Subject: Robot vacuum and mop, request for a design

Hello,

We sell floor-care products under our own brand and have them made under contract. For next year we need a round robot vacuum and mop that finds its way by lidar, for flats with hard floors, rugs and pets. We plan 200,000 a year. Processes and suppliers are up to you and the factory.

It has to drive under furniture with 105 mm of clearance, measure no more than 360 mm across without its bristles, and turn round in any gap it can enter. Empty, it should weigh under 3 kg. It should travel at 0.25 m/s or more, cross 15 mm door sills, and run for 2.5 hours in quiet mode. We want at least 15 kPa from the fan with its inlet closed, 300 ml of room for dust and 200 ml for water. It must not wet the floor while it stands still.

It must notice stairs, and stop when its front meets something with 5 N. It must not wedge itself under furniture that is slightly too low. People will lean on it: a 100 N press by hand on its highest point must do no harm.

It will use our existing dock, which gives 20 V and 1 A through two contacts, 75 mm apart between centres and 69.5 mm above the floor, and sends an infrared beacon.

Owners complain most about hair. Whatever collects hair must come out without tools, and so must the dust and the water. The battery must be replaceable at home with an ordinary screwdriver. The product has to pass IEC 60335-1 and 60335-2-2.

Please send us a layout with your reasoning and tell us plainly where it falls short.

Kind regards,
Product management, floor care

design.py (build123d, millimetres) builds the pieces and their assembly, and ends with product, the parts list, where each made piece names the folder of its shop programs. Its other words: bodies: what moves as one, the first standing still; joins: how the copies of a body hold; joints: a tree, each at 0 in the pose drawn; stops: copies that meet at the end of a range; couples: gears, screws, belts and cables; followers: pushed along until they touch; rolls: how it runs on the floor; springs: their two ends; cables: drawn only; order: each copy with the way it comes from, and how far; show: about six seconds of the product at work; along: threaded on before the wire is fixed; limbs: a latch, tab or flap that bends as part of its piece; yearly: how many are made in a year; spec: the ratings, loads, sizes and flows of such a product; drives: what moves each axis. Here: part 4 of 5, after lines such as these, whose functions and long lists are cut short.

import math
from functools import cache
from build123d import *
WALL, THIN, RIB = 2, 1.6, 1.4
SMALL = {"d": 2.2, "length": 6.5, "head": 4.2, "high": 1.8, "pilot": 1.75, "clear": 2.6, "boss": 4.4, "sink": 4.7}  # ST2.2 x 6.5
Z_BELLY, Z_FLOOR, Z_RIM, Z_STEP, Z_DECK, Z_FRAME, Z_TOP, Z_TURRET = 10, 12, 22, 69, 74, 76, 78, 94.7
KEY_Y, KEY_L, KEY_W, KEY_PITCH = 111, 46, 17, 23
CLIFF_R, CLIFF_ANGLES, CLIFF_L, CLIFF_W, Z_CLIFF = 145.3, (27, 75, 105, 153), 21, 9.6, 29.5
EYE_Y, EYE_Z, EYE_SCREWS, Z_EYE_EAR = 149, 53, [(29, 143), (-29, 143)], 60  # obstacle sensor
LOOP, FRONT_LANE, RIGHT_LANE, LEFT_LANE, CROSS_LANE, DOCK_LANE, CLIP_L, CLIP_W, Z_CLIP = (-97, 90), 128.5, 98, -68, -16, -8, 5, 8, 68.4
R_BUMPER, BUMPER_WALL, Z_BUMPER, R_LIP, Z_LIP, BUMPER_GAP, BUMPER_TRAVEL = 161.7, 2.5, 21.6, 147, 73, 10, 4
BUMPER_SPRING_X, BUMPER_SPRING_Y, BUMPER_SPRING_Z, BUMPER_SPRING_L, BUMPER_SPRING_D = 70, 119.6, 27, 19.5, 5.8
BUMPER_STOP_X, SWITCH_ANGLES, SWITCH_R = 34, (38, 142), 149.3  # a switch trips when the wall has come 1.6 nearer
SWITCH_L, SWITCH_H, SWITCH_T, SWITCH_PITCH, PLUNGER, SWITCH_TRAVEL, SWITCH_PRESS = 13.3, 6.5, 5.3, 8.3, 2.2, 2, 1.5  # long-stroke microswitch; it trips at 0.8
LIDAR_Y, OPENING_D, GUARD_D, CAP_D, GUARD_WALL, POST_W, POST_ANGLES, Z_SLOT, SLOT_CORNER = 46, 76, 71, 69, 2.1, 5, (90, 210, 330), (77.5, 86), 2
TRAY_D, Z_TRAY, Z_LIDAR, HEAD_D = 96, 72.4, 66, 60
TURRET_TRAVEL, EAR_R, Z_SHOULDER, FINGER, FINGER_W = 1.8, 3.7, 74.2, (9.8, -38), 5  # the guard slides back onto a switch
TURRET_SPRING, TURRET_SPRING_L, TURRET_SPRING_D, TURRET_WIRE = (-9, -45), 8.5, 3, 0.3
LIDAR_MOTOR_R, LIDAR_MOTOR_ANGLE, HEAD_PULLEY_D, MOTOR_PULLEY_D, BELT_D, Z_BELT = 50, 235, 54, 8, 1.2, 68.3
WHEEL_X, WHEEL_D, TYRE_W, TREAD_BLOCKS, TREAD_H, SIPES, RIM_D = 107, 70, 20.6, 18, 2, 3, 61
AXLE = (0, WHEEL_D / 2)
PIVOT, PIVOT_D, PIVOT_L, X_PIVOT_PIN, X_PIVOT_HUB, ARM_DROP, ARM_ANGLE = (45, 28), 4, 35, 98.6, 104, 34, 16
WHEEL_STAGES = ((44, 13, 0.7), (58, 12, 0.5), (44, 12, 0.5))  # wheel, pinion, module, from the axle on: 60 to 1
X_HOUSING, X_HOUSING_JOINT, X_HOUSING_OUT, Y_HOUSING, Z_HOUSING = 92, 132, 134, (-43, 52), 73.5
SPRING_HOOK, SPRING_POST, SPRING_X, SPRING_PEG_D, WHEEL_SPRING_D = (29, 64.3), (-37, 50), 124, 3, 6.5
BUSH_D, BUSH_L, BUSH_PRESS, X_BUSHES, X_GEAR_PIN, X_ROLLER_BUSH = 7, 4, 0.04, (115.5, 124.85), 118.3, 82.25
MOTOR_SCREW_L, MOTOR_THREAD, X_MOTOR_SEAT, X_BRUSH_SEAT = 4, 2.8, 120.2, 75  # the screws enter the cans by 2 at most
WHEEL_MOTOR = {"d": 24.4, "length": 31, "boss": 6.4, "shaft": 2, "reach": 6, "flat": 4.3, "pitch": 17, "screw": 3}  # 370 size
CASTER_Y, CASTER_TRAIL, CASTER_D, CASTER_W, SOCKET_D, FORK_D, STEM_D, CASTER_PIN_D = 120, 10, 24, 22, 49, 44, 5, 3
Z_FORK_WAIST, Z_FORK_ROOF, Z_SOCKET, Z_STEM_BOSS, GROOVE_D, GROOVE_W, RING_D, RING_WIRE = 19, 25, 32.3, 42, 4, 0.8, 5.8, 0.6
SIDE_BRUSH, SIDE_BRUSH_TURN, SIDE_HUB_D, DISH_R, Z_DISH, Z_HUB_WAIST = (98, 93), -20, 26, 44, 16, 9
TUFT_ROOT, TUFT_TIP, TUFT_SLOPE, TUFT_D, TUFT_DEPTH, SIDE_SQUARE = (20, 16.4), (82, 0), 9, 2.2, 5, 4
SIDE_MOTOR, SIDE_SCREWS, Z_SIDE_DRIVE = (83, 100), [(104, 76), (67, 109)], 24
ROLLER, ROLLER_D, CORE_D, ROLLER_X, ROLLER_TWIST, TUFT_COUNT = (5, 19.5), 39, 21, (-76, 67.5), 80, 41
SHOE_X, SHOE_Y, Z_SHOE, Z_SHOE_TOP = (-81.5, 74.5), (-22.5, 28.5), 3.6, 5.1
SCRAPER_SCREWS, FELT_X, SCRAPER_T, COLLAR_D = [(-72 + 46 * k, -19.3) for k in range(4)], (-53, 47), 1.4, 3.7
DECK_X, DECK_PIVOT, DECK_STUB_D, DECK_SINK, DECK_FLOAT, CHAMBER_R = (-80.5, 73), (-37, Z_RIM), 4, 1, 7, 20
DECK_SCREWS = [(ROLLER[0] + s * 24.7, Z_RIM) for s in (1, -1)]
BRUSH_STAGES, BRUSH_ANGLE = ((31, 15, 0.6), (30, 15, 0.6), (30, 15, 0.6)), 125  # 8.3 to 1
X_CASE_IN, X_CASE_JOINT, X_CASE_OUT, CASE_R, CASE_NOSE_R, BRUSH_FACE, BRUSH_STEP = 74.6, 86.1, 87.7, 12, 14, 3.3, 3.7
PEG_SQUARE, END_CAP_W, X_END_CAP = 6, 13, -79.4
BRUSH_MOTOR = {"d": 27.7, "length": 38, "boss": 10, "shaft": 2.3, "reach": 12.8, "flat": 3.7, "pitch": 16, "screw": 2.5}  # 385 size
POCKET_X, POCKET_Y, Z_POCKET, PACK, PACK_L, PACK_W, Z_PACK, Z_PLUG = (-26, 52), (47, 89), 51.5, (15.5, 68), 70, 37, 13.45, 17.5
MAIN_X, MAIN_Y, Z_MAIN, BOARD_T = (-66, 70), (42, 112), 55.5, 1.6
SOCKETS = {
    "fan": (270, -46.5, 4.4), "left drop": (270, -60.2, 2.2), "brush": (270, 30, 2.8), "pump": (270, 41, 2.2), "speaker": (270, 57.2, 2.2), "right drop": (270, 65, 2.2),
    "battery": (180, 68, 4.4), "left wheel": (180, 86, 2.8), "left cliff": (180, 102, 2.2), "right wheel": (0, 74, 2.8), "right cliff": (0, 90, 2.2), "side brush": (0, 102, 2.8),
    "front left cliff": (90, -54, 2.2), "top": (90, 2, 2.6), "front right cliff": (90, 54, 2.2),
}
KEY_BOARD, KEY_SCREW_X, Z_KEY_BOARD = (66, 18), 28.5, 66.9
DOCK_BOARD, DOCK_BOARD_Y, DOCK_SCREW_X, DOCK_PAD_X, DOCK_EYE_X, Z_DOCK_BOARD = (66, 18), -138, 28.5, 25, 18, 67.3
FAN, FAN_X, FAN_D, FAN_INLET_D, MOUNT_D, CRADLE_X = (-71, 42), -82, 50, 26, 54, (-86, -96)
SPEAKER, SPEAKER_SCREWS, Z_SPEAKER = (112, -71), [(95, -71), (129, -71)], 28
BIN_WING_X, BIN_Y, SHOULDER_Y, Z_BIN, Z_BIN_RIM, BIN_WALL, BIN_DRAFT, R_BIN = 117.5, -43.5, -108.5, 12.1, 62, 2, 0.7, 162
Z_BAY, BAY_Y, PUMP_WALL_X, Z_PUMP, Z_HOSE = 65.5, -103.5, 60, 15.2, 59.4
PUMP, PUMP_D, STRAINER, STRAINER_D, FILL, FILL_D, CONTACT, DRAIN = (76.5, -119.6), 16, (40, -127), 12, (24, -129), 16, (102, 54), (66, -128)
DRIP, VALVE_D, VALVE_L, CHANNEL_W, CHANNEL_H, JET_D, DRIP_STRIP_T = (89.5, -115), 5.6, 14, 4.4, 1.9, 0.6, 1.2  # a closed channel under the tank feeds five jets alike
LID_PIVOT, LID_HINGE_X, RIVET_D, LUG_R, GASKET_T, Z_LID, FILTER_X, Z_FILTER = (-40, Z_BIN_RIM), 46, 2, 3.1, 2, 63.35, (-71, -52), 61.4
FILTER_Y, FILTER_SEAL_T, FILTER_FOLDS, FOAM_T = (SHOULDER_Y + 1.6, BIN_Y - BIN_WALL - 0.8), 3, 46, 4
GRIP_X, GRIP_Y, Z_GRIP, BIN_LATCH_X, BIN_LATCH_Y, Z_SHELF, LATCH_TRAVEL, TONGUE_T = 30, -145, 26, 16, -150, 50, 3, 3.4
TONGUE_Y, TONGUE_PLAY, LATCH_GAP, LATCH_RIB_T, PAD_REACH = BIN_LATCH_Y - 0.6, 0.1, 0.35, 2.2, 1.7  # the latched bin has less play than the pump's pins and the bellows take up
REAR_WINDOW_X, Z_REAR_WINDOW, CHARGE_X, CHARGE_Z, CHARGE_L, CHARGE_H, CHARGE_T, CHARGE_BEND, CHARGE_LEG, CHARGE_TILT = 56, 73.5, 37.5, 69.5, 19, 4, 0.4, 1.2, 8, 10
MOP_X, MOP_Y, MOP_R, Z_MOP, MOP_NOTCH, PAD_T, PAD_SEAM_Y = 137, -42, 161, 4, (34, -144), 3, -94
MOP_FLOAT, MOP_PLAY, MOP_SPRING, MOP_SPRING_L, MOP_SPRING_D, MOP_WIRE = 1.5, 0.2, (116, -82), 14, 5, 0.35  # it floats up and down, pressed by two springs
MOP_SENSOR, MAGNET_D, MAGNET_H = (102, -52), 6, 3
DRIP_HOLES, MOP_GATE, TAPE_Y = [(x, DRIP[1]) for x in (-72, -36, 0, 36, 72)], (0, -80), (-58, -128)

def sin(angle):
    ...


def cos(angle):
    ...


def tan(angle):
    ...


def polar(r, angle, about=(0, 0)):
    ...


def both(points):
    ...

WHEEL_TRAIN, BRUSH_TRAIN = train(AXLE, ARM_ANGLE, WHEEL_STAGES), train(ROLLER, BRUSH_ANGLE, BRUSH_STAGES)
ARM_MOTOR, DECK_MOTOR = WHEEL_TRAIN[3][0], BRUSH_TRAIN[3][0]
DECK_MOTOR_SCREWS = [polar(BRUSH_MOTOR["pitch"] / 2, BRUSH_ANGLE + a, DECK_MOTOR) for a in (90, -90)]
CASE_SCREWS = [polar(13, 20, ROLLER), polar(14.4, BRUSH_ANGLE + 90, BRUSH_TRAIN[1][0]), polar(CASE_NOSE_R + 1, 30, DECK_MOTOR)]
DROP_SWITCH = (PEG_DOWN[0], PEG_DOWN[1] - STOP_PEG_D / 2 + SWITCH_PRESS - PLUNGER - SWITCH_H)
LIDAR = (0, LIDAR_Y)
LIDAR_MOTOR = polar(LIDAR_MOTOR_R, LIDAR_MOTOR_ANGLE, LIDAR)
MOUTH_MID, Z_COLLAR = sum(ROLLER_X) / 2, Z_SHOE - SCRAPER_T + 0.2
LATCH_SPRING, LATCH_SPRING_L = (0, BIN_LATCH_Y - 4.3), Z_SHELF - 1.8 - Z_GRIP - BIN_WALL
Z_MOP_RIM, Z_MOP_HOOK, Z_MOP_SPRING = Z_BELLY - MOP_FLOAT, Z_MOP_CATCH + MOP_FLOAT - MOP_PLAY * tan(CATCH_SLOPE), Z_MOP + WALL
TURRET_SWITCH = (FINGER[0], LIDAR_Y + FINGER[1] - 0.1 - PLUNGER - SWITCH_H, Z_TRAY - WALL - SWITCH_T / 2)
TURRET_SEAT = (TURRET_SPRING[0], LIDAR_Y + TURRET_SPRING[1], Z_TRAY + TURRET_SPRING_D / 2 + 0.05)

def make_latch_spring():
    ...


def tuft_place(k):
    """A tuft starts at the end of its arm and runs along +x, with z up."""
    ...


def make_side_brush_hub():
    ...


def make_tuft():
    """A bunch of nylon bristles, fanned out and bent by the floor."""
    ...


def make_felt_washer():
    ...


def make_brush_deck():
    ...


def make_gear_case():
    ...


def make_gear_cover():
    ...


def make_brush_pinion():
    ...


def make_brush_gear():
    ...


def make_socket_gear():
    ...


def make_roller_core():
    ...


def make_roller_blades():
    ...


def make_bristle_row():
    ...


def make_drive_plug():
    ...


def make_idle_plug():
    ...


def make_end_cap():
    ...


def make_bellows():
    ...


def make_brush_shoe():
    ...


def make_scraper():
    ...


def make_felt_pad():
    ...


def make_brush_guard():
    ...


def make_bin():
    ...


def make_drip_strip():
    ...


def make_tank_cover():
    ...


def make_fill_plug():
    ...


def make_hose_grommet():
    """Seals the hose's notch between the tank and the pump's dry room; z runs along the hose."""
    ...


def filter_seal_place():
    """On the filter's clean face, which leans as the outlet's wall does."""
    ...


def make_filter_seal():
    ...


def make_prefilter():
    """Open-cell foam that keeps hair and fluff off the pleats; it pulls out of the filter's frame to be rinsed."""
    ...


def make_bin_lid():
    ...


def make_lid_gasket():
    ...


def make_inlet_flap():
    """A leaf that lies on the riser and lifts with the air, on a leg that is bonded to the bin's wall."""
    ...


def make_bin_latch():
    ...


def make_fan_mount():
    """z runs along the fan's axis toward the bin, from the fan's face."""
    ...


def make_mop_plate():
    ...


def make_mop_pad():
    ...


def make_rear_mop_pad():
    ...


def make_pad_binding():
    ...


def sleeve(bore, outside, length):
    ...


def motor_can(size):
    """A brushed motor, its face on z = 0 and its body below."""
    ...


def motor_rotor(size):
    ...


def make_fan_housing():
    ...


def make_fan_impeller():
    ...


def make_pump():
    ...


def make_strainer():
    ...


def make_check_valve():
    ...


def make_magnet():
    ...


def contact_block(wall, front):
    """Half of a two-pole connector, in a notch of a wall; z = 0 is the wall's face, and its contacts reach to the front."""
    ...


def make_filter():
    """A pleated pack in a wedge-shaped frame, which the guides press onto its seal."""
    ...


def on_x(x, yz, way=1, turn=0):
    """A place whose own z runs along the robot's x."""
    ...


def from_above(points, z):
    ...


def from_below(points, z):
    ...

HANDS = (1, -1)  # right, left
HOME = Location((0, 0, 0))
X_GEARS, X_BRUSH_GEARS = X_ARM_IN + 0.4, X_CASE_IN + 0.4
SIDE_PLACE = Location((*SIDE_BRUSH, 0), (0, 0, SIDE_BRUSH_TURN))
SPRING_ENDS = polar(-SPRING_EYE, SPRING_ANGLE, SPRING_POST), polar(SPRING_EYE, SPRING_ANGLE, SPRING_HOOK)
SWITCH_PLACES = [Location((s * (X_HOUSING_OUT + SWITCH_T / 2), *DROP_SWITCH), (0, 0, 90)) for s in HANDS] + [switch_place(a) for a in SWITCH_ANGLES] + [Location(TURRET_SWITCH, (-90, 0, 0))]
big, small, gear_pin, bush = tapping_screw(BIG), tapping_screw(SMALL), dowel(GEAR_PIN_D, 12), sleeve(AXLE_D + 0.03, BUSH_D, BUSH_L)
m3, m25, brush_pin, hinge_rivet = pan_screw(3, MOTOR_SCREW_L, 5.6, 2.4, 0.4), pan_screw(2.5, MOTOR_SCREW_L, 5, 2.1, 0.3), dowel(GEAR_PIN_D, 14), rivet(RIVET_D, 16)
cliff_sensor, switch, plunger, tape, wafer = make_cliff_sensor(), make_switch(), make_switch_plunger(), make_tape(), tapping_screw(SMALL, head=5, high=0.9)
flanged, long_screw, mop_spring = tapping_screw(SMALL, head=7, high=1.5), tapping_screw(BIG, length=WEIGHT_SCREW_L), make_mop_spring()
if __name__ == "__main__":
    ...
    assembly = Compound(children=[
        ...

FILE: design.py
        Location((*SIDE_BRUSH, Z_DISH - 1)) * make_felt_washer(),  # Felt washer-1
        SIDE_PLACE * make_side_brush_hub(),  # Side brush hub-1
        *[SIDE_PLACE * tuft_place(k) * make_tuft() for k in range(3)],  # Bristle tuft
        # main brush
        HOME * make_brush_deck(),  # Brush deck-1
        HOME * make_bellows(),  # Bellows-1
        HOME * make_gear_case(),  # Gear case-1
        HOME * make_gear_cover(),  # Gear cover-1
        *[on_x(X_CASE_IN, p) * big for p in DECK_SCREWS],  # Deck screw
        *[on_x(X_CASE_OUT, p) * small for p in CASE_SCREWS],  # Gear cover screw
        on_x(DECK_X[1], DECK_MOTOR, 1, BRUSH_ANGLE + 90) * motor_can(BRUSH_MOTOR),  # Brush motor-1
        on_x(DECK_X[1], DECK_MOTOR, 1, BRUSH_TRAIN[3][1]) * motor_rotor(BRUSH_MOTOR),  # Brush motor rotor-1
        *[on_x(X_BRUSH_SEAT, p) * m25 for p in DECK_MOTOR_SCREWS],  # Brush motor screw
        on_x(X_BRUSH_GEARS + 2 * BRUSH_STEP - 0.1, DECK_MOTOR, 1, BRUSH_TRAIN[3][1]) * make_brush_pinion(),  # Brush pinion-1
        *[on_x(X_BRUSH_GEARS + k * BRUSH_STEP + BRUSH_FACE, BRUSH_TRAIN[k][0], -1, BRUSH_TRAIN[k][1]) * make_brush_gear() for k in (2, 1)],  # Brush gear
        on_x(X_BRUSH_GEARS, ROLLER) * make_socket_gear(),  # Socket gear-1
        *[on_x(DECK_X[1] + 0.3, centre) * brush_pin for centre, _ in BRUSH_TRAIN[1:3]],  # Brush gear pin
        on_x(X_CASE_IN - BUSH_L, ROLLER) * sleeve(10.03, 13, BUSH_L),  # Socket bush-1
        on_x(MOUTH_MID, ROLLER) * make_roller_core(),  # Roller core-1
        on_x(MOUTH_MID, ROLLER, 1, 10) * make_roller_blades(),  # Roller blades-1
        *[on_x(MOUTH_MID, ROLLER, 1, turn) * make_bristle_row() for turn in (-80, 100)],  # Bristle row
        on_x(ROLLER_X[1], ROLLER) * make_drive_plug(),  # Drive plug-1
        on_x(ROLLER_X[0], ROLLER, -1) * make_idle_plug(),  # Idle plug-1
        on_x(X_END_CAP - 0.8, ROLLER, -1) * sleeve(4, 5.6, 4),  # Bearing inner ring-1
        on_x(X_END_CAP - 0.8, ROLLER, -1) * sleeve(5.7, 9, 4),  # Bearing outer ring-1
        on_x(X_END_CAP, ROLLER, -1) * make_end_cap(),  # End cap-1
        HOME * make_brush_shoe(),  # Brush shoe-1
        HOME * make_scraper(),  # Scraper-1
        *[place * wafer for place in from_below(SCRAPER_SCREWS, Z_COLLAR)],  # Scraper screw
        *[Location((x, -15, Z_SHOE - SCRAPER_T - 1)) * make_felt_pad() for x in FELT_X],  # Felt pad
        HOME * make_brush_guard(),  # Brush guard-1
        # fan
        on_x(FAN_X, FAN) * make_fan_housing(),  # Fan-1
        on_x(FAN_X, FAN) * make_fan_impeller(),  # Fan impeller-1
        on_x(FAN_X, FAN) * make_fan_mount(),  # Fan mount-1
        # bin, tank and mop
        HOME * make_bin(),  # Bin-1
        HOME * make_tank_cover(),  # Tank cover-1
        HOME * make_drip_strip(),  # Drip strip-1
        Location((*DRIP, Z_PUMP)) * make_check_valve(),  # Check valve-1
        Location((*FILL, Z_BIN_RIM + WALL)) * make_fill_plug(),  # Fill plug-1
        HOME * make_bin_lid(),  # Bin lid-1
        Location((0, 0, Z_LID - GASKET_T)) * make_lid_gasket(),  # Lid gasket-1
        *[on_x(s * LID_HINGE_X + 8, LID_PIVOT) * hinge_rivet for s in HANDS],  # Hinge rivet
        HOME * make_inlet_flap(),  # Inlet flap-1
        HOME * make_filter(),  # Filter-1
        on_x(FILTER_X[1] - FOAM_T - 0.5, (0, 0)) * make_prefilter(),  # Prefilter-1
        filter_seal_place() * make_filter_seal(),  # Filter seal-1
        on_x(PUMP_WALL_X - 0.07, (PUMP[1], Z_HOSE)) * make_hose_grommet(),  # Hose grommet-1
        HOME * make_bin_latch(),  # Bin latch-1
        Location((*LATCH_SPRING, Z_GRIP + BIN_WALL)) * make_latch_spring(),  # Latch spring-1
        Location((*PUMP, Z_PUMP)) * make_pump(),  # Pump-1
        Location((*STRAINER, Z_BIN + BIN_WALL)) * make_strainer(),  # Strainer-1
        Location((CONTACT[0], SHOULDER_Y, CONTACT[1]), (-90, 0, 0)) * contact_block(BIN_WALL + 0.15, PAD_REACH),  # Pump contact pads-1
        Location((CONTACT[0], BAY_Y - RIB, CONTACT[1]), (90, 0, 0)) * contact_block(RIB + 0.1, BAY_Y - RIB - SHOULDER_Y - PAD_REACH),  # Pump contact pins-1
        HOME * make_mop_plate(),  # Mop plate-1
        *[place * mop_spring for place in from_above(both([MOP_SPRING]), Z_MOP_SPRING)],  # Mop spring
        Location((*MOP_SENSOR, Z_MOP_RIM - MAGNET_H)) * make_magnet(),  # Mop magnet-1
        *[Location((0, y, (Z_MOP + PAD_T) / 2)) * tape for y in TAPE_Y],  # Hook tape
        *[Location((0, y, PAD_T)) * tape for y in TAPE_Y],  # Loop tape
        HOME * make_mop_pad(),  # Mop pad-1
        HOME * make_rear_mop_pad(),  # Rear mop pad-1
        HOME * make_pad_binding(),  # Pad binding-1
    ])


# ---------------------------------------------------------------- the product
def copies(name, first, last=None):
    return [f"{name}-{k}" for k in range(first, (last or first) + 1)]


def one(*names):
    return [f"{name}-1" for name in names]


def put(names, way=None, travel=30, **more):
    return {"put": names, **({"from": list(way), "travel": travel} if way else {}), **more}


def group(name, *steps):
    return {"group": name, "steps": list(steps)}


def hinge(name, on, at, axis, **more):
    return {"name": name, "type": "hinge", "on": on, "moves": name, "at": list(at), "axis": list(axis), **more}


def slide(name, on, at, axis, travel, **more):
    return {"name": name, "type": "slide", "on": on, "moves": name, "at": list(at), "axis": list(axis), "range": [0, travel], **more}


def mesh(follows, drive, stage, between):
    return {"follows": follows, "drive": drive, "ratio": -stage[0] / stage[1], "between": between}


def motor_threads(size):
    return [{"male": False, "d": size["screw"], "pitch": {3: 0.5, 2.5: 0.45}[size["screw"]], "from": [x, 0, 0], "to": [x, 0, -MOTOR_THREAD]} for x in (size["pitch"] / 2, -size["pitch"] / 2)]


X, Y, Z, LEFT, BACK, DOWN = (1, 0, 0), (0, 1, 0), (0, 0, 1), (-1, 0, 0), (0, -1, 0), (0, 0, -1)
MATTE, GLOSS, BLACK, GREY, WHITE, ORANGE, SMOKE, RUBBER = "#3a3a3c plastic", "#161618 plastic", "#29292b plastic", "#6d6e71 plastic", "#ecebe4 plastic", "#d9933f plastic", "#0b0b0d plastic", "black rubber"
MADE = {
    "Chassis": ("PC-ABS V0", BLACK), "Top frame": ("PC-ABS V0", BLACK), "Top panel": ("PC-ABS", MATTE), "Key pad": ("silicone", "#1e1e20 rubber"), "Turret guard": ("PC-ABS", BLACK), "Cap disc": ("ABS", "black chrome"),
    "Rear window": ("PC", SMOKE), "Charging contact": ("phosphor bronze", "nickel"), "Battery hatch": ("ABS V0", BLACK), "Battery pad": ("foam", "black foam"),
    "Counterweight": ("mild steel S235", "zinc steel"), "Turret spring": ("stainless steel 304", "stainless steel"),
    "Main board": ("FR4", "green"), "Key board": ("FR4", "green"), "Dock board": ("FR4", "green"),
    "Bumper": ("PC-ABS", GLOSS), "Bumper liner": ("PC-ABS", BLACK), "Front window": ("PC", SMOKE), "Rub strip": ("rubber EPDM", "#333335 rubber"), "Bumper strip": ("PC-ABS", BLACK), "Bumper spring": ("stainless steel 304", "stainless steel"),
    **{f"{hand} {name}": ("PC-ABS", BLACK) for hand in ("Right", "Left") for name in ("wheel housing", "housing cover", "arm case", "arm cover")},
    "Wheel spring": ("spring steel", "zinc steel"), "Wheel pinion": ("acetal (POM)", WHITE), "First gear": ("acetal (POM)", WHITE), "Second gear": ("acetal (POM)", WHITE), "Axle gear": ("acetal (POM)", WHITE),
    "Wheel axle": ("stainless steel 304", "stainless steel"), "Wheel hub": ("ABS", BLACK), "Tyre": ("TPU", RUBBER),
    "Caster fork": ("acetal (POM)", BLACK), "Caster stem": ("stainless steel 304", "stainless steel"), "Caster roller": ("acetal (POM)", BLACK),
    "Felt washer": ("felt", "grey felt"), "Side brush hub": ("acetal (POM)", BLACK),
    "Brush deck": ("ABS", BLACK), "Bellows": ("silicone", RUBBER), "Gear case": ("ABS", BLACK), "Gear cover": ("ABS", BLACK),
    "Brush pinion": ("acetal (POM)", WHITE), "Brush gear": ("acetal (POM)", WHITE), "Socket gear": ("acetal (POM)", WHITE),
    "Roller core": ("ABS", ORANGE), "Roller blades": ("TPE", "#d9933f rubber"), "Drive plug": ("acetal (POM)", GREY), "Idle plug": ("acetal (POM)", GREY), "End cap": ("acetal (POM)", GREY),
    "Brush shoe": ("ABS", BLACK), "Scraper": ("TPU", "#3a3a3c rubber"), "Felt pad": ("felt", "grey felt"), "Brush guard": ("ABS", BLACK), "Fan mount": ("silicone", RUBBER),
    "Bin": ("PC", "#303236 plastic"), "Tank cover": ("PC", "#303236 plastic"), "Fill plug": ("silicone", "grey rubber"), "Bin lid": ("PC", "clear"), "Lid gasket": ("foam", "black foam"),
    "Filter seal": ("foam", "black foam"), "Hose grommet": ("silicone", "grey rubber"), "Inlet flap": ("rubber EPDM", RUBBER), "Bin latch": ("acetal (POM)", GREY), "Latch spring": ("stainless steel 304", "stainless steel"),
    "Drip strip": ("PC", "#303236 plastic"), "Prefilter": ("foam", "black foam"), "Mop spring": ("stainless steel 304", "stainless steel"),
    "Mop plate": ("ABS", "#4a4b4d plastic"), "Mop pad": ("fabric", "#b4b4b4 fabric"), "Rear mop pad": ("fabric", "#b4b4b4 fabric"), "Pad binding": ("fabric", "#8e8e8e fabric"),
}
WHEEL_MOTOR_NAME = "370 brushed DC motor 14.4 V 3 W with magnetic encoder and suppression capacitors"
BRUSH_MOTOR_NAME = "385 brushed DC motor 14.4 V 12 W with suppression capacitors"
SIDE_DRIVE_NAME = "brushed DC gear motor 14.4 V 2 W, 45:1, with suppression capacitors"
FAN_NAME = "brushless suction fan motor 14.4 V 60 W 20 kPa, ball bearings, built-in driver and Hall speed signal"
LIDAR_NAME = "360 degree lidar module 5 V 1.5 W with belt motor and index encoder"
SWITCH_NAME, TAPE_NAME = "long-stroke microswitch 12 V 0.1 A, operating force 0.5 N", "hook-and-loop tape 16 mm"
BOUGHT = {
    **{f"{name} screw": {"bought": "TAPPING 2.9x9.5", "finish": "blackened steel"} for name in ("Frame", "Hatch", "Module", "Deck")},
    **{f"{name} screw": {"bought": "TAPPING 2.2x6.5", "finish": "blackened steel"} for name in ("Board", "Sensor", "Speaker", "Lidar", "Bumper", "Housing", "Gearmotor", "Gear cover")},
    **{f"{name} screw": {"bought": f"{head}-head thread-forming screw 2.2 x 6.5", "material": "steel", "finish": "blackened steel", "grams": grams,
                         "threads": [{"male": True, "d": SMALL["d"], "pitch": -0.8, "from": [0, 0, 0], "to": [0, 0, -SMALL["length"]]}]}
       for name, head, grams in (("Scraper", "wafer", 0.25), ("Arm", "wafer", 0.25), ("Turret", "flange", 0.5))},
    "Weight screw": {"bought": "TAPPING 2.9x22", "finish": "blackened steel"}, "Mop magnet": {"bought": "MAGNET 6x3"},
    "Wheel motor screw": {"bought": "ISO7045 M3x4"}, "Brush motor screw": {"bought": "ISO7045 M2.5x4"},  # both with a nylon locking patch
    "Grip ring": {"bought": "open wire ring clip 5.8 x 0.6", "material": "spring steel", "finish": "steel", "grams": 0.03, "flexible": True},
    "Pivot pin": {"bought": "ISO2338 4x35"}, "Gear pin": {"bought": "ISO2338 2x12"}, "Brush gear pin": {"bought": "ISO2338 2x14"}, "Hinge rivet": {"bought": "RIVET 2x16", "finish": "aluminium"},
    "Caster pin": {"bought": "stainless pin 3 x 30, knurled at both ends", "material": "stainless steel 304", "finish": "stainless steel", "grams": 1.7},
    "Bearing inner ring": {"bought": "BEARING 684"}, "Bearing outer ring": {"bought": "BEARING 684"},

    "Axle bush": {"bought": "oiled sintered bronze bush 4 x 7 x 4", "material": "sintered bronze", "finish": "bronze", "grams": 0.7},
    "Socket bush": {"bought": "oiled sintered bronze bush 10 x 13 x 4", "material": "sintered bronze", "finish": "bronze", "grams": 1.5},
    "Battery": {"bought": "lithium-ion battery pack 14.4 V 3.2 Ah, four 18650 cells, with protection board and thermistor", "finish": "#2f62b5 plastic", "grams": 200},
    "Battery socket": {"bought": "three-pole snap-in socket 10 A", "finish": WHITE, "grams": 1.5}, "Battery plug": {"bought": "three-pole keyed plug 10 A", "finish": WHITE, "grams": 1},
    "Wheel motor": {"bought": WHEEL_MOTOR_NAME, "finish": "zinc steel", "grams": 38, "threads": motor_threads(WHEEL_MOTOR)},
    "Wheel motor rotor": {"bought": WHEEL_MOTOR_NAME, "finish": "steel", "grams": 18},
    "Brush motor": {"bought": BRUSH_MOTOR_NAME, "finish": "zinc steel", "grams": 52, "threads": motor_threads(BRUSH_MOTOR)},
    "Brush motor rotor": {"bought": BRUSH_MOTOR_NAME, "finish": "steel", "grams": 28},
    "Side brush gearmotor": {"bought": SIDE_DRIVE_NAME, "finish": BLACK, "grams": 44}, "Side brush shaft": {"bought": SIDE_DRIVE_NAME, "finish": WHITE, "grams": 4},
    "Fan": {"bought": FAN_NAME, "finish": BLACK, "grams": 105}, "Fan impeller": {"bought": FAN_NAME, "finish": "aluminium", "grams": 25},
    "Lidar base": {"bought": LIDAR_NAME, "finish": BLACK, "grams": 66}, "Lidar head": {"bought": LIDAR_NAME, "finish": SMOKE, "grams": 46}, "Lidar motor pulley": {"bought": LIDAR_NAME, "finish": WHITE, "grams": 7},
    "Lidar belt": {"bought": "endless rubber belt 1.2 square", "material": "rubber", "finish": RUBBER, "grams": 0.4},
    "Microswitch": {"bought": SWITCH_NAME, "finish": BLACK, "grams": 0.5}, "Switch plunger": {"bought": SWITCH_NAME, "finish": "red plastic", "grams": 0.05},
    "Cliff sensor": {"bought": "infrared cliff sensor module 3.3 V", "finish": "#3d3d42 plastic", "grams": 3},
    "Obstacle sensor": {"bought": "infrared obstacle sensor module 5 V", "finish": SMOKE, "grams": 9},
    "Speaker": {"bought": "speaker 28 mm 8 ohm 1 W", "finish": BLACK, "grams": 8},
    "Bristle tuft": {"bought": "nylon bristle tuft", "material": "PA6", "finish": "#a9a9a9 plastic", "grams": 0.3, "flexible": True},
    "Bristle row": {"bought": "nylon bristle strip", "material": "PA6", "finish": "#2a2018 plastic", "grams": 2},
    "Filter": {"bought": "pleated high-efficiency air filter 60 x 47 x 19", "finish": WHITE, "grams": 13},
    "Pump": {"bought": "diaphragm water pump 5 V 0.5 W with suppression capacitor", "finish": WHITE, "grams": 16},
    "Strainer": {"bought": "water strainer with barb for 2 mm hose", "finish": WHITE, "grams": 2},
    "Check valve": {"bought": "spring-loaded check valve for 2 mm water hose, opens at 7 kPa", "finish": WHITE, "grams": 0.4},
    "Mop sensor": {"bought": "Hall switch sensor module 3.3 V", "finish": BLACK, "grams": 0.5},
    "Pump contact pads": {"bought": "two-pole contact pad connector 2 A", "finish": BLACK, "grams": 1},
    "Pump contact pins": {"bought": "two-pole spring pin connector 2 A", "finish": BLACK, "grams": 1},  # its pins have 2 of stroke and are drawn pressed by 1.5
    "Hook tape": {"bought": TAPE_NAME, "material": "fabric", "finish": "black fabric", "grams": 1}, "Loop tape": {"bought": TAPE_NAME, "material": "fabric", "finish": "white fabric", "grams": 1},
}
PIECES = {**{name: {"folder": name.lower().replace(" ", "_"), "material": material, "finish": finish} for name, (material, finish) in MADE.items()}, **BOUGHT}

BODIES = {
    "body": one("Chassis"),
    "bumper": one("Bumper", "Bumper liner", "Front window", "Rub strip", "Bumper strip") + copies("Bumper screw", 1, 5),
    "caster swivel": one("Caster fork", "Caster stem", "Grip ring", "Caster pin"), "caster roller": one("Caster roller"),
    "side brush": one("Side brush shaft", "Side brush hub") + copies("Bristle tuft", 1, 3),
    "brush float": one("Brush deck", "Gear case", "Gear cover", "Brush motor", "Socket bush", "Bearing outer ring", "End cap", "Brush shoe", "Scraper") + copies("Deck screw", 1, 2)
    + copies("Gear cover screw", 1, 3) + copies("Brush motor screw", 1, 2) + copies("Brush gear pin", 1, 2) + copies("Scraper screw", 1, 4) + copies("Felt pad", 1, 2) + ["Axle bush-5"],
    "main roller": one("Roller core", "Roller blades", "Drive plug", "Idle plug", "Bearing inner ring", "Socket gear") + copies("Bristle row", 1, 2),
    "brush second gear": ["Brush gear-2"], "brush first gear": ["Brush gear-1"], "brush rotor": one("Brush motor rotor", "Brush pinion"),
    "lidar": one("Lidar head"), "lidar motor": one("Lidar motor pulley"), "fan": one("Fan impeller"),
    "turret": one("Turret guard", "Cap disc"), "turret switch": ["Switch plunger-5"],
    "mop": one("Mop plate", "Mop magnet", "Mop pad", "Rear mop pad", "Pad binding") + copies("Hook tape", 1, 2) + copies("Loop tape", 1, 2),
    "bin": one("Bin", "Tank cover", "Drip strip", "Fill plug", "Inlet flap", "Filter", "Prefilter", "Filter seal", "Hose grommet", "Latch spring", "Pump", "Strainer", "Check valve", "Pump contact pads") + copies("Hinge rivet", 1, 2),
    "bin lid": one("Bin lid", "Lid gasket"), "bin latch": one("Bin latch"),
}
JOINTS = [
    slide("bumper", "body", (0, R_LIP, Z_STEP), BACK, BUMPER_TRAVEL),  # it floats, and also gives about 2 to either side, where it trips that side's switch alone; only its straight stroke is listed
    slide("turret", "body", (*LIDAR, Z_TRAY), BACK, TURRET_TRAVEL), slide("turret switch", "body", TURRET_SWITCH, BACK, SWITCH_TRAVEL),
    slide("mop", "body", (0, MOP_SPRING[1], Z_BELLY), Z, MOP_FLOAT, range=[-MOP_FLOAT, MOP_FLOAT], lifted=True),  # the floor holds it in the middle, against its weight and the springs' 2 N
    hinge("caster swivel", "body", (0, CASTER_Y, Z_SOCKET + 5), Z), hinge("caster roller", "caster swivel", (0, CASTER_Y - CASTER_TRAIL, CASTER_D / 2), X),
    hinge("side brush", "body", (*SIDE_BRUSH, Z_SIDE_DRIVE), Z),
    hinge("brush float", "body", (0, *DECK_PIVOT), X, range=[-DECK_SINK, DECK_FLOAT], holds_by="load", lifted=True),  # its weight keeps bristles and scraper on the floor
    hinge("main roller", "brush float", (MOUTH_MID, *ROLLER), X),
    *[hinge(name, "brush float", (X_CASE_IN + 5, *BRUSH_TRAIN[k][0]), X) for k, name in enumerate(("brush second gear", "brush first gear", "brush rotor"), 1)],
    hinge("lidar", "body", (*LIDAR, Z_BELT), Z), hinge("lidar motor", "body", (*LIDAR_MOTOR, Z_BELT), Z), hinge("fan", "body", (FAN_X - 30, *FAN), X),
    slide("bin latch", "bin", (*LATCH_SPRING, Z_SHELF), DOWN, LATCH_TRAVEL),
    slide("bin", "body", (0, SHOULDER_Y, Z_BIN), BACK, 130, comes_out=True, after={"bin latch": LATCH_TRAVEL}, holds_by=one("Bin latch", "Top frame")),
    hinge("bin lid", "bin", (0, *LID_PIVOT), LEFT, range=[0, 100], after={"bin latch": LATCH_TRAVEL, "bin": 130, "right lid tab": 5.5, "left lid tab": 5.5}, holds_by=one("Bin lid", "Bin")),
]
COUPLES = [
    mesh("brush second gear", "main roller", BRUSH_STAGES[0], ["Brush gear-2", "Socket gear-1"]), mesh("brush first gear", "brush second gear", BRUSH_STAGES[1], ["Brush gear-1", "Brush gear-2"]),
    mesh("brush rotor", "brush first gear", BRUSH_STAGES[2], ["Brush pinion-1", "Brush gear-1"]),
    {"follows": "lidar motor", "drive": "lidar", "between": one("Lidar motor pulley", "Lidar head"), "belt": "Lidar belt-1"},
]
DRIVES = [
    {"joint": "main roller", "by": one("Brush motor", "Brush motor rotor"), "rated": 0.05, "peak": 0.2, "speed": 7800},
    {"joint": "side brush", "by": one("Side brush gearmotor", "Side brush shaft"), "rated": 0.03, "peak": 0.1, "speed": 1080},
    {"joint": "lidar", "by": one("Lidar base", "Lidar motor pulley"), "rated": 0.004, "peak": 0.012, "speed": 1800},
    {"joint": "fan", "by": one("Fan", "Fan impeller"), "rated": 0.007, "peak": 0.015, "speed": 360000},
]
STOPS = [
    *[{"joint": "turret", "at": at, "between": one("Turret guard", "Top frame")} for at in (0, TURRET_TRAVEL)],
    {"joint": "mop", "at": -MOP_FLOAT, "between": ["mop hook 1", "Chassis-1"]}, {"joint": "mop", "at": MOP_FLOAT, "between": one("Mop plate", "Chassis")},
    {"joint": "bumper", "at": 0, "between": one("Bumper", "Top frame")}, {"joint": "bumper", "at": BUMPER_TRAVEL, "between": one("Bumper liner", "Top frame")},
    {"joint": "brush float", "at": -DECK_SINK, "between": one("Brush deck", "Chassis")}, {"joint": "brush float", "at": DECK_FLOAT, "between": one("Brush deck", "Left wheel housing")},
    {"joint": "bin", "at": 0, "between": one("Bin", "Chassis")}, {"joint": "bin latch", "at": 0, "between": one("Bin latch", "Tank cover")}, {"joint": "bin latch", "at": LATCH_TRAVEL, "between": one("Bin latch", "Bin")},
]
SPRINGS = [{"copy": "Latch spring-1", "from": ["bin", [*LATCH_SPRING, Z_GRIP + BIN_WALL]], "to": ["bin latch", [*LATCH_SPRING, Z_GRIP + BIN_WALL + LATCH_SPRING_L]]},
           {"copy": "Turret spring-1", "from": ["body", list(TURRET_SEAT)], "to": ["turret", list(Vector(TURRET_SEAT) + Vector(Y) * TURRET_SPRING_L)]},
           *[{"copy": f"Mop spring-{n}", "from": ["mop", [*p, Z_MOP_SPRING]], "to": ["body", [*p, Z_MOP_SPRING + MOP_SPRING_L]]} for n, p in enumerate(both([MOP_SPRING]), 1)]]
JOINS = [
    *[[a, "Chassis-1", how] for names, how in ((copies("Cliff sensor", 1, 4) + one("Battery socket", "Battery hatch", "Brush guard"), "snap"), (["Felt washer-1", "Battery pad-2", "Pump contact pins-1", "Mop sensor-1"], "glue")) for a in names],
    [*one("Battery plug", "Battery socket"), "press"], ["Battery pad-1", "Battery hatch-1", "glue"], [*one("Top panel", "Top frame"), "snap"], [*one("Rear window", "Top frame"), "glue"], [*one("Cap disc", "Turret guard"), "glue"],
    *[[a, "Rear window-1", "glue"] for a in copies("Charging contact", 1, 2)], *[[a, "Bumper-1", "glue"] for a in one("Bumper liner", "Front window", "Rub strip")],
    [*one("Caster stem", "Caster fork"), "press"], [*one("Caster pin", "Caster fork"), "press"], [*one("Grip ring", "Caster stem"), "snap"],
    [*one("Side brush hub", "Side brush shaft"), "snap"], *[[a, "Side brush hub-1", "press"] for a in copies("Bristle tuft", 1, 3)],  # each tuft is driven in with a wire staple
    [*one("Bellows", "Chassis"), "press"], [*one("Brush shoe", "Brush deck"), "snap"], [*one("Socket bush", "Gear case"), "press"], ["Axle bush-5", "Gear cover-1", "press"],
    [*one("Brush pinion", "Brush motor rotor"), "press"], [*one("Roller blades", "Roller core"), "overmould"],
    *[[a, "Roller core-1", "glue"] for a in copies("Bristle row", 1, 2)],
    *[[a, "Roller core-1", "press"] for a in one("Drive plug", "Idle plug")], [*one("Bearing inner ring", "Idle plug"), "press"], [*one("Bearing outer ring", "End cap"), "press"],
    *[[a, "Scraper-1", "glue"] for a in copies("Felt pad", 1, 2)], [*one("Fan", "Fan mount"), "press"],
    [*one("Tank cover", "Bin"), "weld"], [*one("Fill plug", "Tank cover"), "press"], [*one("Lid gasket", "Bin lid"), "glue"], [*one("Inlet flap", "Bin"), "glue"],
    [*one("Strainer", "Bin"), "press"], [*one("Filter seal", "Filter"), "glue"], [*one("Pump contact pads", "Bin"), "glue"],
    [*one("Drip strip", "Bin"), "weld"], [*one("Check valve", "Bin"), "glue"], [*one("Prefilter", "Filter"), "press"], [*one("Mop magnet", "Mop plate"), "glue"], ["Microswitch-5", "Top frame-1", "glue"],
    *[[a, "Mop plate-1", "glue"] for a in copies("Hook tape", 1, 2)],
    *[[a, "Mop pad-1", "sew"] for a in one("Loop tape", "Rear mop pad", "Pad binding")], *[[a, "Rear mop pad-1", "sew"] for a in ("Loop tape-2", "Pad binding-1")],
]
FOLLOWERS, MODULE_STEPS = [{"joint": "turret switch", "between": ["Switch plunger-5", "Turret guard-1"], "toward": -1}], []

for n, (s, hand) in enumerate(zip(HANDS, ("right", "left")), 1):
    housing, cover, case, lid = one(*(f"{hand.title()} {name}" for name in ("wheel housing", "housing cover", "arm case", "arm cover")))
    own, two, three = (lambda *names: [f"{name}-{n}" for name in names]), (lambda name: copies(name, 2 * n - 1, 2 * n)), (lambda name: copies(name, 3 * n - 2, 3 * n))
    arm, wheel, second, first, rotor, drop, bump = (f"{hand} {name}" for name in ("arm", "wheel", "second gear", "first gear", "rotor", "drop switch", "bumper switch"))
    out, inward, bushes = (s, 0, 0), (-s, 0, 0), two("Axle bush")
    BODIES |= {arm: [case, lid, *own("Wheel motor"), *three("Arm screw"), *two("Wheel motor screw"), *two("Gear pin"), *bushes], wheel: own("Tyre", "Wheel hub", "Wheel axle", "Axle gear"),
               second: own("Second gear"), first: own("First gear"), rotor: own("Wheel motor rotor", "Wheel pinion"), drop: own("Switch plunger"), bump: copies("Switch plunger", n + 2)}
    JOINTS += [hinge(arm, "body", (s * SPRING_X, *PIVOT), X, range=[0, ARM_DROP], lifted=True),  # the robot's weight, 8 to 14 N a wheel, holds it up against the spring's 6.5, of which 2 are left at full drop
               hinge(wheel, arm, (s * WHEEL_X, *AXLE), X),
               *[hinge(name, arm, (s * SPRING_X, *WHEEL_TRAIN[k][0]), X) for k, name in enumerate((second, first, rotor), 1)],
               slide(drop, "body", SWITCH_PLACES[n - 1].position, DOWN, SWITCH_TRAVEL), slide(bump, "body", SWITCH_PLACES[n + 1].position, (*polar(-1, SWITCH_ANGLES[n - 1]), 0), SWITCH_TRAVEL)]
    COUPLES += [mesh(second, wheel, WHEEL_STAGES[0], own("Second gear", "Axle gear")), mesh(first, second, WHEEL_STAGES[1], own("First gear", "Second gear")), mesh(rotor, first, WHEEL_STAGES[2], own("Wheel pinion", "First gear"))]
    DRIVES += [{"joint": wheel, "by": own("Wheel motor", "Wheel motor rotor"), "rated": 0.1, "peak": 0.4, "speed": 490}]
    FOLLOWERS += [{"joint": drop, "between": [*own("Switch plunger"), lid], "toward": -1}, {"joint": bump, "between": [f"Switch plunger-{n + 2}", "Bumper-1"], "toward": -1}]
    STOPS += [{"joint": arm, "at": at, "between": [lid, cover]} for at in (0, ARM_DROP)]
    SPRINGS += [{"copy": f"Wheel spring-{n}", "from": ["body", [s * SPRING_X, *SPRING_ENDS[0]]], "to": [arm, [s * SPRING_X, *SPRING_ENDS[1]]]},
                {"copy": f"Bumper spring-{n}", "from": ["body", [s * BUMPER_SPRING_X, BUMPER_SPRING_Y, BUMPER_SPRING_Z]], "to": ["bumper", [s * BUMPER_SPRING_X, BUMPER_SPRING_Y + BUMPER_SPRING_L, BUMPER_SPRING_Z]]}]
    JOINS += [[bushes[0], case, "press"], [bushes[1], lid, "press"], [*own("Wheel pinion", "Wheel motor rotor"), "press"], [*own("Tyre", "Wheel hub"), "overmould"],
              [*own("Wheel axle", "Wheel hub"), "press"], [*own("Wheel axle", "Axle gear"), "press"], [*own("Microswitch"), cover, "glue"], [f"Microswitch-{n + 2}", "Top frame-1", "glue"]]
    MODULE_STEPS += [
        group(f"{hand} bushed cover", put([lid]), put(bushes[1:], inward, 10)),
        group(f"{hand} geared axle", put(own("Wheel axle")), put(own("Axle gear"), inward, 32)),
        group(f"{hand} tyred wheel", put(own("Wheel hub")), put(own("Tyre"), in_place="poured")),  # injected over the hub
        group(f"{hand} drive", put([case]), put(bushes[:1] + two("Gear pin"), out, 20), put(own("Wheel motor", "Wheel motor rotor"), inward, 20), put(two("Wheel motor screw"), out, 20), put(own("Wheel pinion"), out, 15),
              put(own("First gear"), out, 15), put([f"@{hand} geared axle"], out, 35), put(own("Second gear"), out, 15), put([f"@{hand} bushed cover"], out, 15), put(three("Arm screw"), out, 15),
              put([f"@{hand} tyred wheel"], inward, 45)),  # an anvil backs the axle through the cover's hole
        group(f"{hand} module", put([housing]), put(own("Pivot pin"), out, 45), put([f"@{hand} drive"], out, 60), put(own("Wheel spring"), out, 20), put([cover], out, 15), put(three("Housing screw"), out, 15),
              put(own("Microswitch", "Switch plunger"), out, 15))]

ORDER = [
    *MODULE_STEPS,
    group("bushed gear cover", put(one("Gear cover")), put(["Axle bush-5"], LEFT, 10)),
    group("gearbox", put(one("Gear case")), put(one("Socket bush"), X, 20), put(one("Brush motor", "Brush motor rotor"), LEFT, 25), put(copies("Brush motor screw", 1, 2) + copies("Brush gear pin", 1, 2), X, 20),
          put(one("Socket gear"), X, 25), put(["Brush gear-2"], X, 20), put(["Brush gear-1"], X, 20), put(one("Brush pinion"), X, 15), put(["@bushed gear cover"], X, 15), put(copies("Gear cover screw", 1, 3), X, 15)),
    group("capped bearing", put(one("End cap")), put(one("Bearing inner ring", "Bearing outer ring"), X, 10)),
    group("roller", put(one("Roller core")), put(one("Roller blades"), in_place="poured"),  # injected over the core
          put(["Bristle row-1"], (0, cos(-80), sin(-80)), 20), put(["Bristle row-2"], (0, cos(100), sin(100)), 20),
          put(one("Drive plug"), X, 15), put(one("Idle plug"), LEFT, 15), put(["@capped bearing"], LEFT, 12)),
    group("shoe", put(one("Brush shoe")), put(one("Scraper"), DOWN, 10), put(copies("Scraper screw", 1, 4) + copies("Felt pad", 1, 2), DOWN, 12)),
    group("brush module", put(one("Brush deck")), put(["@roller"], DOWN, 45), put(["@gearbox"], X, 70), put(copies("Deck screw", 1, 2), X, 30), put(["@shoe"], DOWN, 30)),
    group("caster", put(one("Caster fork")), put(one("Caster stem"), DOWN, 45), put(one("Caster roller"), DOWN, 30), put(one("Caster pin"), X, 45), put(one("Grip ring"), Z, 6)),
    group("mounted fan", put(one("Fan mount")), put(one("Fan", "Fan impeller"), LEFT, 25)),
    group("turret", put(one("Turret guard")), put(one("Cap disc"), Z, 10)),
    group("lidar module", put(one("Lidar base", "Lidar head", "Lidar motor pulley")), put(one("Lidar belt"), in_place="wound")),  # stretched over the pulleys
    group("rear panel", put(one("Rear window")), put(copies("Charging contact", 1, 2), BACK, 15)),
    group("top", put(one("Top frame")), put(["@rear panel"], DOWN, 60), put(["@lidar module"], DOWN, 80), put(copies("Lidar screw", 1, 3), DOWN, 55), put(["@turret"], Z, 30), put(copies("Turret screw", 1, 3), Z, 30),
          put(one("Turret spring"), Z, 10),
          put(one("Key board", "Dock board", "Obstacle sensor"), DOWN, 55), put(copies("Board screw", 5, 8) + copies("Sensor screw", 1, 2), DOWN, 55),
          *[put([f"Microswitch-{k}", f"Switch plunger-{k}"], DOWN, 50) for k in (3, 4, 5)]),
    group("bumper shell", put(one("Bumper")), put(one("Front window"), BACK, 30), put(one("Bumper liner"), DOWN, 20), put(one("Rub strip"), Y, 170), put(copies("Bumper spring", 1, 2), BACK, 15)),
    group("padded hatch", put(one("Battery hatch")), put(["Battery pad-1"], Z, 15)),
    group("brush star", put(one("Side brush hub")), *[put([f"Bristle tuft-{k + 1}"], (SIDE_PLACE * tuft_place(k) * Rot(0, TUFT_SLOPE, 0)).x_axis.direction, 12) for k in range(3)]),
    group("sealed lid", put(one("Bin lid")), put(one("Lid gasket"), DOWN, 10)),
    group("sealed filter", put(one("Filter")), put(one("Filter seal"), LEFT, 10), put(one("Prefilter"), X, 10)),
    group("bin and tank", put(one("Bin")), put(one("Drip strip"), DOWN, 10), put(one("Inlet flap"), path=[[0, -4, 0], [0, 0, 25]]), put(["@sealed filter"], Z, 55),
          put(one("Pump", "Strainer", "Check valve", "Hose grommet", "Latch spring"), Z, 55), put(one("Pump contact pads"), Z, 20), put(one("Bin latch"), Z, 30),
          put(one("Tank cover"), Z, 15), put(one("Fill plug"), Z, 12), put(["@sealed lid"], Z, 15), put(["Hinge rivet-1"], X, 45), put(["Hinge rivet-2"], LEFT, 45)),
    group("cloth", put(one("Mop pad")), put(one("Rear mop pad"), Z, 10), put(one("Pad binding"), Z, 10), put(copies("Loop tape", 1, 2), Z, 10)),
    group("mop", put(one("Mop plate")), put(one("Mop magnet") + copies("Mop spring", 1, 2), Z, 20), put(copies("Hook tape", 1, 2), DOWN, 10), put(["@cloth"], DOWN, 10)),
    put(one("Chassis")), put(["@caster"], DOWN, 45), put(one("Battery socket"), path=[[-7, 0, 0], [0, 0, 45]]),
    put(copies("Cliff sensor", 1, 4) + one("Mop sensor", "Counterweight"), Z, 50), put(one("Speaker", "Pump contact pins"), Z, 50), put(copies("Speaker screw", 1, 2) + copies("Weight screw", 1, 2), Z, 45),
    put(one("Side brush gearmotor", "Side brush shaft"), Z, 60), put(copies("Gearmotor screw", 1, 2), Z, 45), put(["@mounted fan"], Z, 60), put(["@brush module"], Z, 70), put(one("Bellows"), BACK, 25),
    put(["@right module"], Z, 80), put(["@left module"], Z, 80), put(copies("Module screw", 1, 6), Z, 55), put(one("Main board"), Z, 30), put(copies("Board screw", 1, 4), Z, 30),
    put(["@bin and tank"], BACK, 135), put(["@top"], Z, 70), put(copies("Frame screw", 1, 4), DOWN, 50), put(copies("Frame screw", 5, 8), Z, 65), put(one("Key pad"), Z, 15), put(one("Top panel"), Z, 35),
    put(["@bumper shell"], path=[[0, 0, 2], [0, 170, 0]]),  # pushed in from the front against its springs, then dropped behind the frame's rim
    put(one("Bumper strip"), DOWN, 25), put(copies("Bumper screw", 1, 5), DOWN, 30),
    put(["Battery pad-2", "Felt washer-1"], DOWN, 55), put(one("Battery plug"), path=[[10, 0, 0], [0, 0, -20]]), put(one("Battery"), DOWN, 55), put(["@padded hatch"], DOWN, 30), put(copies("Hatch screw", 1, 2), DOWN, 30),
    put(one("Brush guard"), DOWN, 25),  # its tongues go in first, and its front is swung up
    put(["@brush star"], DOWN, 20), put(["@mop"], DOWN, 25),
]


def cable(d, finish, *corners):
    """A cable through its corners, each bent to a little over three diameters; a corner is (x, y, z), or (x, y, z, body) if it moves."""
    points, bodies = [Vector(*c[:3]) for c in corners], [c[3] if len(c) > 3 else "body" for c in corners]
    ways = [(b - a).normalized() for a, b in zip(points, points[1:])]
    marks = [(bodies[0], points[0], ways[0])]
    for body, point, before, after in zip(bodies[1:], points[1:], ways, ways[1:]):
        reach = 3.3 * d * tan(before.get_angle(after) / 2)
        marks += [(body, point - before * reach, before), (body, point + after * reach, after)]
    marks.append((bodies[-1], points[-1], ways[-1]))
    return {"d": d, "finish": finish, "through": [[body, list(point), list(way)] for body, point, way in marks]}


def beside(corners, across, up=0):
    """The corners of a way that runs alongside another, so far to its right and above it where both start."""
    points = [Vector(*c[:3]) for c in corners]
    ways = [(b - a).normalized() for a, b in zip(points, points[1:])]
    side = ways[0].cross(Vector(Z)).normalized() * across + Vector(Z) * up
    offsets = [side]
    for before, after in zip(ways, ways[1:]):
        offsets.append(side - before * side.dot(before + after) / before.dot(before + after))
        side = offsets[-1] - after * offsets[-1].dot(after)
    return [(*(p + o), *c[3:]) for p, o, c in zip(points, [*offsets, side], corners)]


def leads(d, finish, *corners, fork=(0, 0, 0)):
    """A lead and its return, side by side; fork parts their last ends, for terminals that lie apart."""
    pair = []
    for s, colour in ((1, finish), (-1, BLACK_WIRE)):
        *way, last = beside(corners, s * 0.52 * d)
        end = Vector(*last[:3]) + Vector(fork) * math.copysign(1, (Vector(*last[:3]) - Vector(*corners[-1][:3])).dot(Vector(fork)))
        pair.append(cable(d, colour, *way, (*end, *last[3:])))
    return pair


def plug(name, run):
    """A socket of the main board, and the corner that lies straight out of it."""
    edge, along, high = SOCKETS[name]
    mouth = {0: (MAIN_X[1], along), 90: (along, MAIN_Y[1]), 180: (MAIN_X[0], along), 270: (along, MAIN_Y[0])}[edge]
    return [(*polar(r, edge, mouth), Z_MAIN + BOARD_T + high) for r in (-8 if high > 4 else -1, run)]


def harness(place):
    """One of the seven pairs of the top harness, from its plug through the slack loop to the first clip."""
    start, out = plug("top", 10.5)
    trunk = (start, out, (LEFT_LANE, *out[1:]), (LEFT_LANE, out[1], 40), (*LOOP, 40), (*LOOP, Z_LOOM), (LEFT_LANE - 4, LOOP[1], Z_LOOM))
    return beside(trunk, 2.6 * (place % 2 - 0.5), 1.25 * (place // 2 - 1.5))


# Rails:
#   20 V 1 A from the dock: charging contacts, dock board with its fuse, top harness, BQ24650 charger (0.8 A through a shunt, 16.8 V, ends on taper current, watches the thermistor), battery.
#     Through a diode it also feeds the 5 V converter, so that the controller runs on the dock however flat the battery is.
#   14.4 V 7.5 A (9 A peak) from the battery: plug, socket, "battery" cable, fuse, clamp diode and the main switch, a FET that the power key or the dock turns on and the controller holds; off, only microamps flow.
#     It feeds the fan (own driver, 4.2 A, "fan" cable), each wheel motor (DRV8870 bridge, limited to 0.5 A, "wheel" cables), the brush motor (low-side FET with shunt, 2.5 A peak, "brush" cable)
#     and the side brush (low-side FET with shunt, 0.5 A peak, "side brush" cable). The controller cuts a brush whose shunt shows a stall.
#   5 V 1.5 A from a step-down converter, fed by battery or dock through two diodes, that drops out at 11.6 V: pump (low-side FET, "pump" cable, spring pins, tank lead; its winding also tells that the bin is in) and audio amplifier ("speaker" cable);
#     through a load switch, lidar and obstacle sensor (top harness).
#   3.3 V 0.6 A from a linear regulator: controller, Linux module with the radio, gyroscope, encoders ("wheel" cables), cliff sensors and drop switches (cables of their names), mop sensor ("pump" plug),
#     and on the top harness the bump and turret switches, key board and dock receivers.
# There is no stop button: either key, a drop switch or a cliff sensor stops the drives.
# All that the top frame carries is on one harness with one plug, clipped under the deck
Z_LOOM, LOOM_Y, BLACK_WIRE, RED_WIRE, WHITE_WIRE = 71.2, -41, "black rubber", "red rubber", "white rubber"
Z_KEY_PLUG, Z_DOCK_PLUG, Z_PUMP_TOP, Z_SWITCH = Z_KEY_BOARD + BOARD_T + 2.2, Z_DOCK_BOARD + BOARD_T + 2.2, Z_PUMP + 34.2, Z_STEP - WALL - SWITCH_T / 2
Z_LOW, Z_HIGH = Z_CLIP + 1, Z_DECK - 1.4  # the lowest and the highest pair in a clip
TO_FRONT = lambda z: [(-44, RIGHT_LANE, z), (-44, FRONT_LANE, z)]
TO_REAR = lambda z: [(LEFT_LANE, 70, z), (LEFT_LANE, CROSS_LANE, z)]
TO_SWITCH = lambda angle: [(*polar(SWITCH_R - 18, angle), Z_SWITCH + 1.5), (*polar(SWITCH_R - 1.2, angle), Z_SWITCH)]
BRUSH_TAG = polar(BRUSH_MOTOR["d"] / 2 - 3.6, BRUSH_ANGLE - 90)
CABLES = [
    *leads(1.8, RED_WIRE, *plug("battery", 11), (-77, 68, 39.6), (-50, 68, 39.6), (-50, 68, Z_PLUG), (POCKET_X[0] - 14, PACK[1], Z_PLUG)),
    *leads(1.8, RED_WIRE, (PACK[0] - PACK_L / 2, PACK[1], 47), (POCKET_X[0] + 3, PACK[1], 42), (POCKET_X[0] + 3, PACK[1], Z_PLUG + 2.1)),
    *leads(1.7, RED_WIRE, *plug("fan", 30), (-83, -8, 70), (-83, -45.6, 70), (-120, -45.6, 70), (-120, FAN[0] + 12.8, FAN[1] + 12.8)),
    *leads(1.2, RED_WIRE, *harness(0), *TO_REAR(Z_DOCK_PLUG), (DOCK_LANE, CROSS_LANE, Z_DOCK_PLUG), (DOCK_LANE, DOCK_BOARD_Y + DOCK_BOARD[1] / 2 - 1, Z_DOCK_PLUG)),
    *leads(1.1, WHITE_WIRE, *harness(1), *TO_REAR(Z_LOW), (-20, CROSS_LANE, Z_LOW), (-4, CROSS_LANE, 57), (-4, LIDAR_Y - 16, 57), (8, LIDAR_Y - 16, 60.4), (17.5, LIDAR_Y - 16, 60.4)),
    *leads(0.8, WHITE_WIRE, *harness(2), *TO_REAR(Z_HIGH), (TURRET_SWITCH[0], CROSS_LANE, Z_HIGH), (TURRET_SWITCH[0], -9, TURRET_SWITCH[2]), (TURRET_SWITCH[0], TURRET_SWITCH[1] - 1.2, TURRET_SWITCH[2]), fork=(4.6, 0, 0)),
    *leads(1.1, WHITE_WIRE, *harness(3), *TO_FRONT(Z_KEY_PLUG), (0, FRONT_LANE, Z_KEY_PLUG), (0, KEY_Y + KEY_BOARD[1] / 2 - 1, Z_KEY_PLUG)),
    *leads(1.1, WHITE_WIRE, *harness(4), *TO_FRONT(Z_LOW), (-16, FRONT_LANE, Z_LOW), (-16, FRONT_LANE, EYE_Z), (-16, EYE_Y - 13, EYE_Z)),
    *leads(0.8, WHITE_WIRE, *harness(5), *TO_FRONT(Z_HIGH), (44, FRONT_LANE, Z_HIGH), (44, RIGHT_LANE, Z_HIGH), (86, RIGHT_LANE, Z_HIGH), *TO_SWITCH(SWITCH_ANGLES[0]), fork=(*polar(4.6, SWITCH_ANGLES[0] + 90), 0)),
    *leads(0.8, WHITE_WIRE, *harness(6), (LEFT_LANE - 6, 78, Z_LOOM), *TO_SWITCH(SWITCH_ANGLES[1]), fork=(*polar(4.6, SWITCH_ANGLES[1] + 90), 0)),
    *leads(1.4, RED_WIRE, *plug("brush", 20), (19, 14, 59), (19, *DECK_MOTOR, "brush float"), (DECK_X[1] - BRUSH_MOTOR["length"] - 2.4, *DECK_MOTOR, "brush float"), fork=(0, *BRUSH_TAG)),
    *leads(1, RED_WIRE, *plug("side brush", 4), (SIDE_MOTOR[0] - 1.2, SIDE_MOTOR[1], Z_SIDE_DRIVE + 32.5), fork=(0, 7.5, 0)),
    *leads(1, WHITE_WIRE, *plug("speaker", 26), (86, 4, Z_LOOM - 2), (86, -42, Z_LOOM - 2), (SPEAKER[0] - 4, -56, 64), (SPEAKER[0] - 4, SPEAKER[1] - 5, 45), (SPEAKER[0] - 4, SPEAKER[1] - 5, Z_SPEAKER + 1.6)),
    *leads(1, RED_WIRE, *plug("pump", 30), (83, 0, Z_LOOM), (83, -44, Z_LOOM), (CONTACT[0], -60, Z_LOOM), (CONTACT[0], -88, CONTACT[1]), (CONTACT[0], BAY_Y + 1.1, CONTACT[1]), fork=(2.5, 0, 0)),
    *leads(0.8, WHITE_WIRE, *beside(plug("pump", 32), 2.2), (80, -2, Z_LOOM), (80, -46, Z_LOOM), (97, MOP_SENSOR[1], Z_LOOM - 3), (97, MOP_SENSOR[1], 26), (*MOP_SENSOR, Z_FLOOR + 3)),
    # in the tank: the pump's lead, and the hoses from the strainer to the pump and on to the check valve
    *leads(0.9, RED_WIRE, *[(*p, "bin") for p in ((CONTACT[0], SHOULDER_Y - BIN_WALL - 1.15, CONTACT[1]), (CONTACT[0], -115.5, CONTACT[1]), (92, -117, 49), (89, -124, 43), (PUMP[0] + 7.4, PUMP[1] - 3, 38))]),
    cable(3, "clear", *[(*p, "bin") for p in ((*STRAINER, Z_BIN + BIN_WALL + 11), (*STRAINER, 31), (STRAINER[0], PUMP[1], 45), (STRAINER[0], PUMP[1], Z_HOSE), (PUMP[0] - 4.5, PUMP[1], Z_HOSE), (PUMP[0] - 4.5, PUMP[1], Z_PUMP_TOP))]),
    cable(3, "clear", *[(*p, "bin") for p in ((PUMP[0] + 4.5, PUMP[1], Z_PUMP_TOP), (PUMP[0] + 4.5, PUMP[1], Z_HOSE), (101, PUMP[1], Z_HOSE), (101, PUMP[1], 44), (*DRIP, 34.5), (*DRIP, Z_PUMP + VALVE_L))]),
]

for s, hand in zip(HANDS, ("right", "left")):
    flip, encoder = (lambda *points: [(s * p[0], *p[1:]) for p in points]), polar(10, ARM_ANGLE - 90, ARM_MOTOR)
    run = 83 - abs(MAIN_X[s > 0])
    CABLES += [
        *leads(1.5, RED_WIRE, *plug(f"{hand} wheel", run), *flip((83, SOCKETS[f"{hand} wheel"][1], 27), (83, encoder[0] + 3.6, 27, f"{hand} arm"), (83, *encoder, f"{hand} arm"))),
        *leads(0.8, WHITE_WIRE, *plug(f"{hand} drop", 26), *flip((89.5, 6, Z_LOOM), (89.5, LOOM_Y, Z_LOOM + 1), (110, LOOM_Y, Z_LOOM + 1), (137, LOOM_Y - 3, Z_LOOM + 1), (137, -26, 52), (141, -6, 40), (141, -6, DROP_SWITCH[1] - 0.6),
                                                                (X_HOUSING_OUT + SWITCH_T / 2, DROP_SWITCH[0] - 0.4, DROP_SWITCH[1] - 0.8)), fork=(0, 5, 0)),
        *leads(1.1, WHITE_WIRE, *plug(f"{hand} cliff", run + 17), *flip((119, 85, 46), (119, 85, 26.5), (*polar(CLIFF_L / 2 - 0.1, CLIFF_ANGLES[0] + 90, polar(CLIFF_R, CLIFF_ANGLES[0])), 26.5))),
        *leads(1.1, WHITE_WIRE, *(front := plug(f"front {hand} cliff", 4.4)), (*front[1][:2], 51), *flip((42, 134, 51), (*polar(CLIFF_R, CLIFF_ANGLES[1]), Z_CLIFF))),
        cable(1.2, RED_WIRE if s > 0 else BLACK_WIRE, *flip((DOCK_PAD_X, DOCK_BOARD_Y - 6, Z_DOCK_BOARD + BOARD_T + 0.6), (DOCK_PAD_X + 2, DOCK_BOARD_Y - 11, CHARGE_Z), (CHARGE_X - 9.2, -153, CHARGE_Z))),
    ]
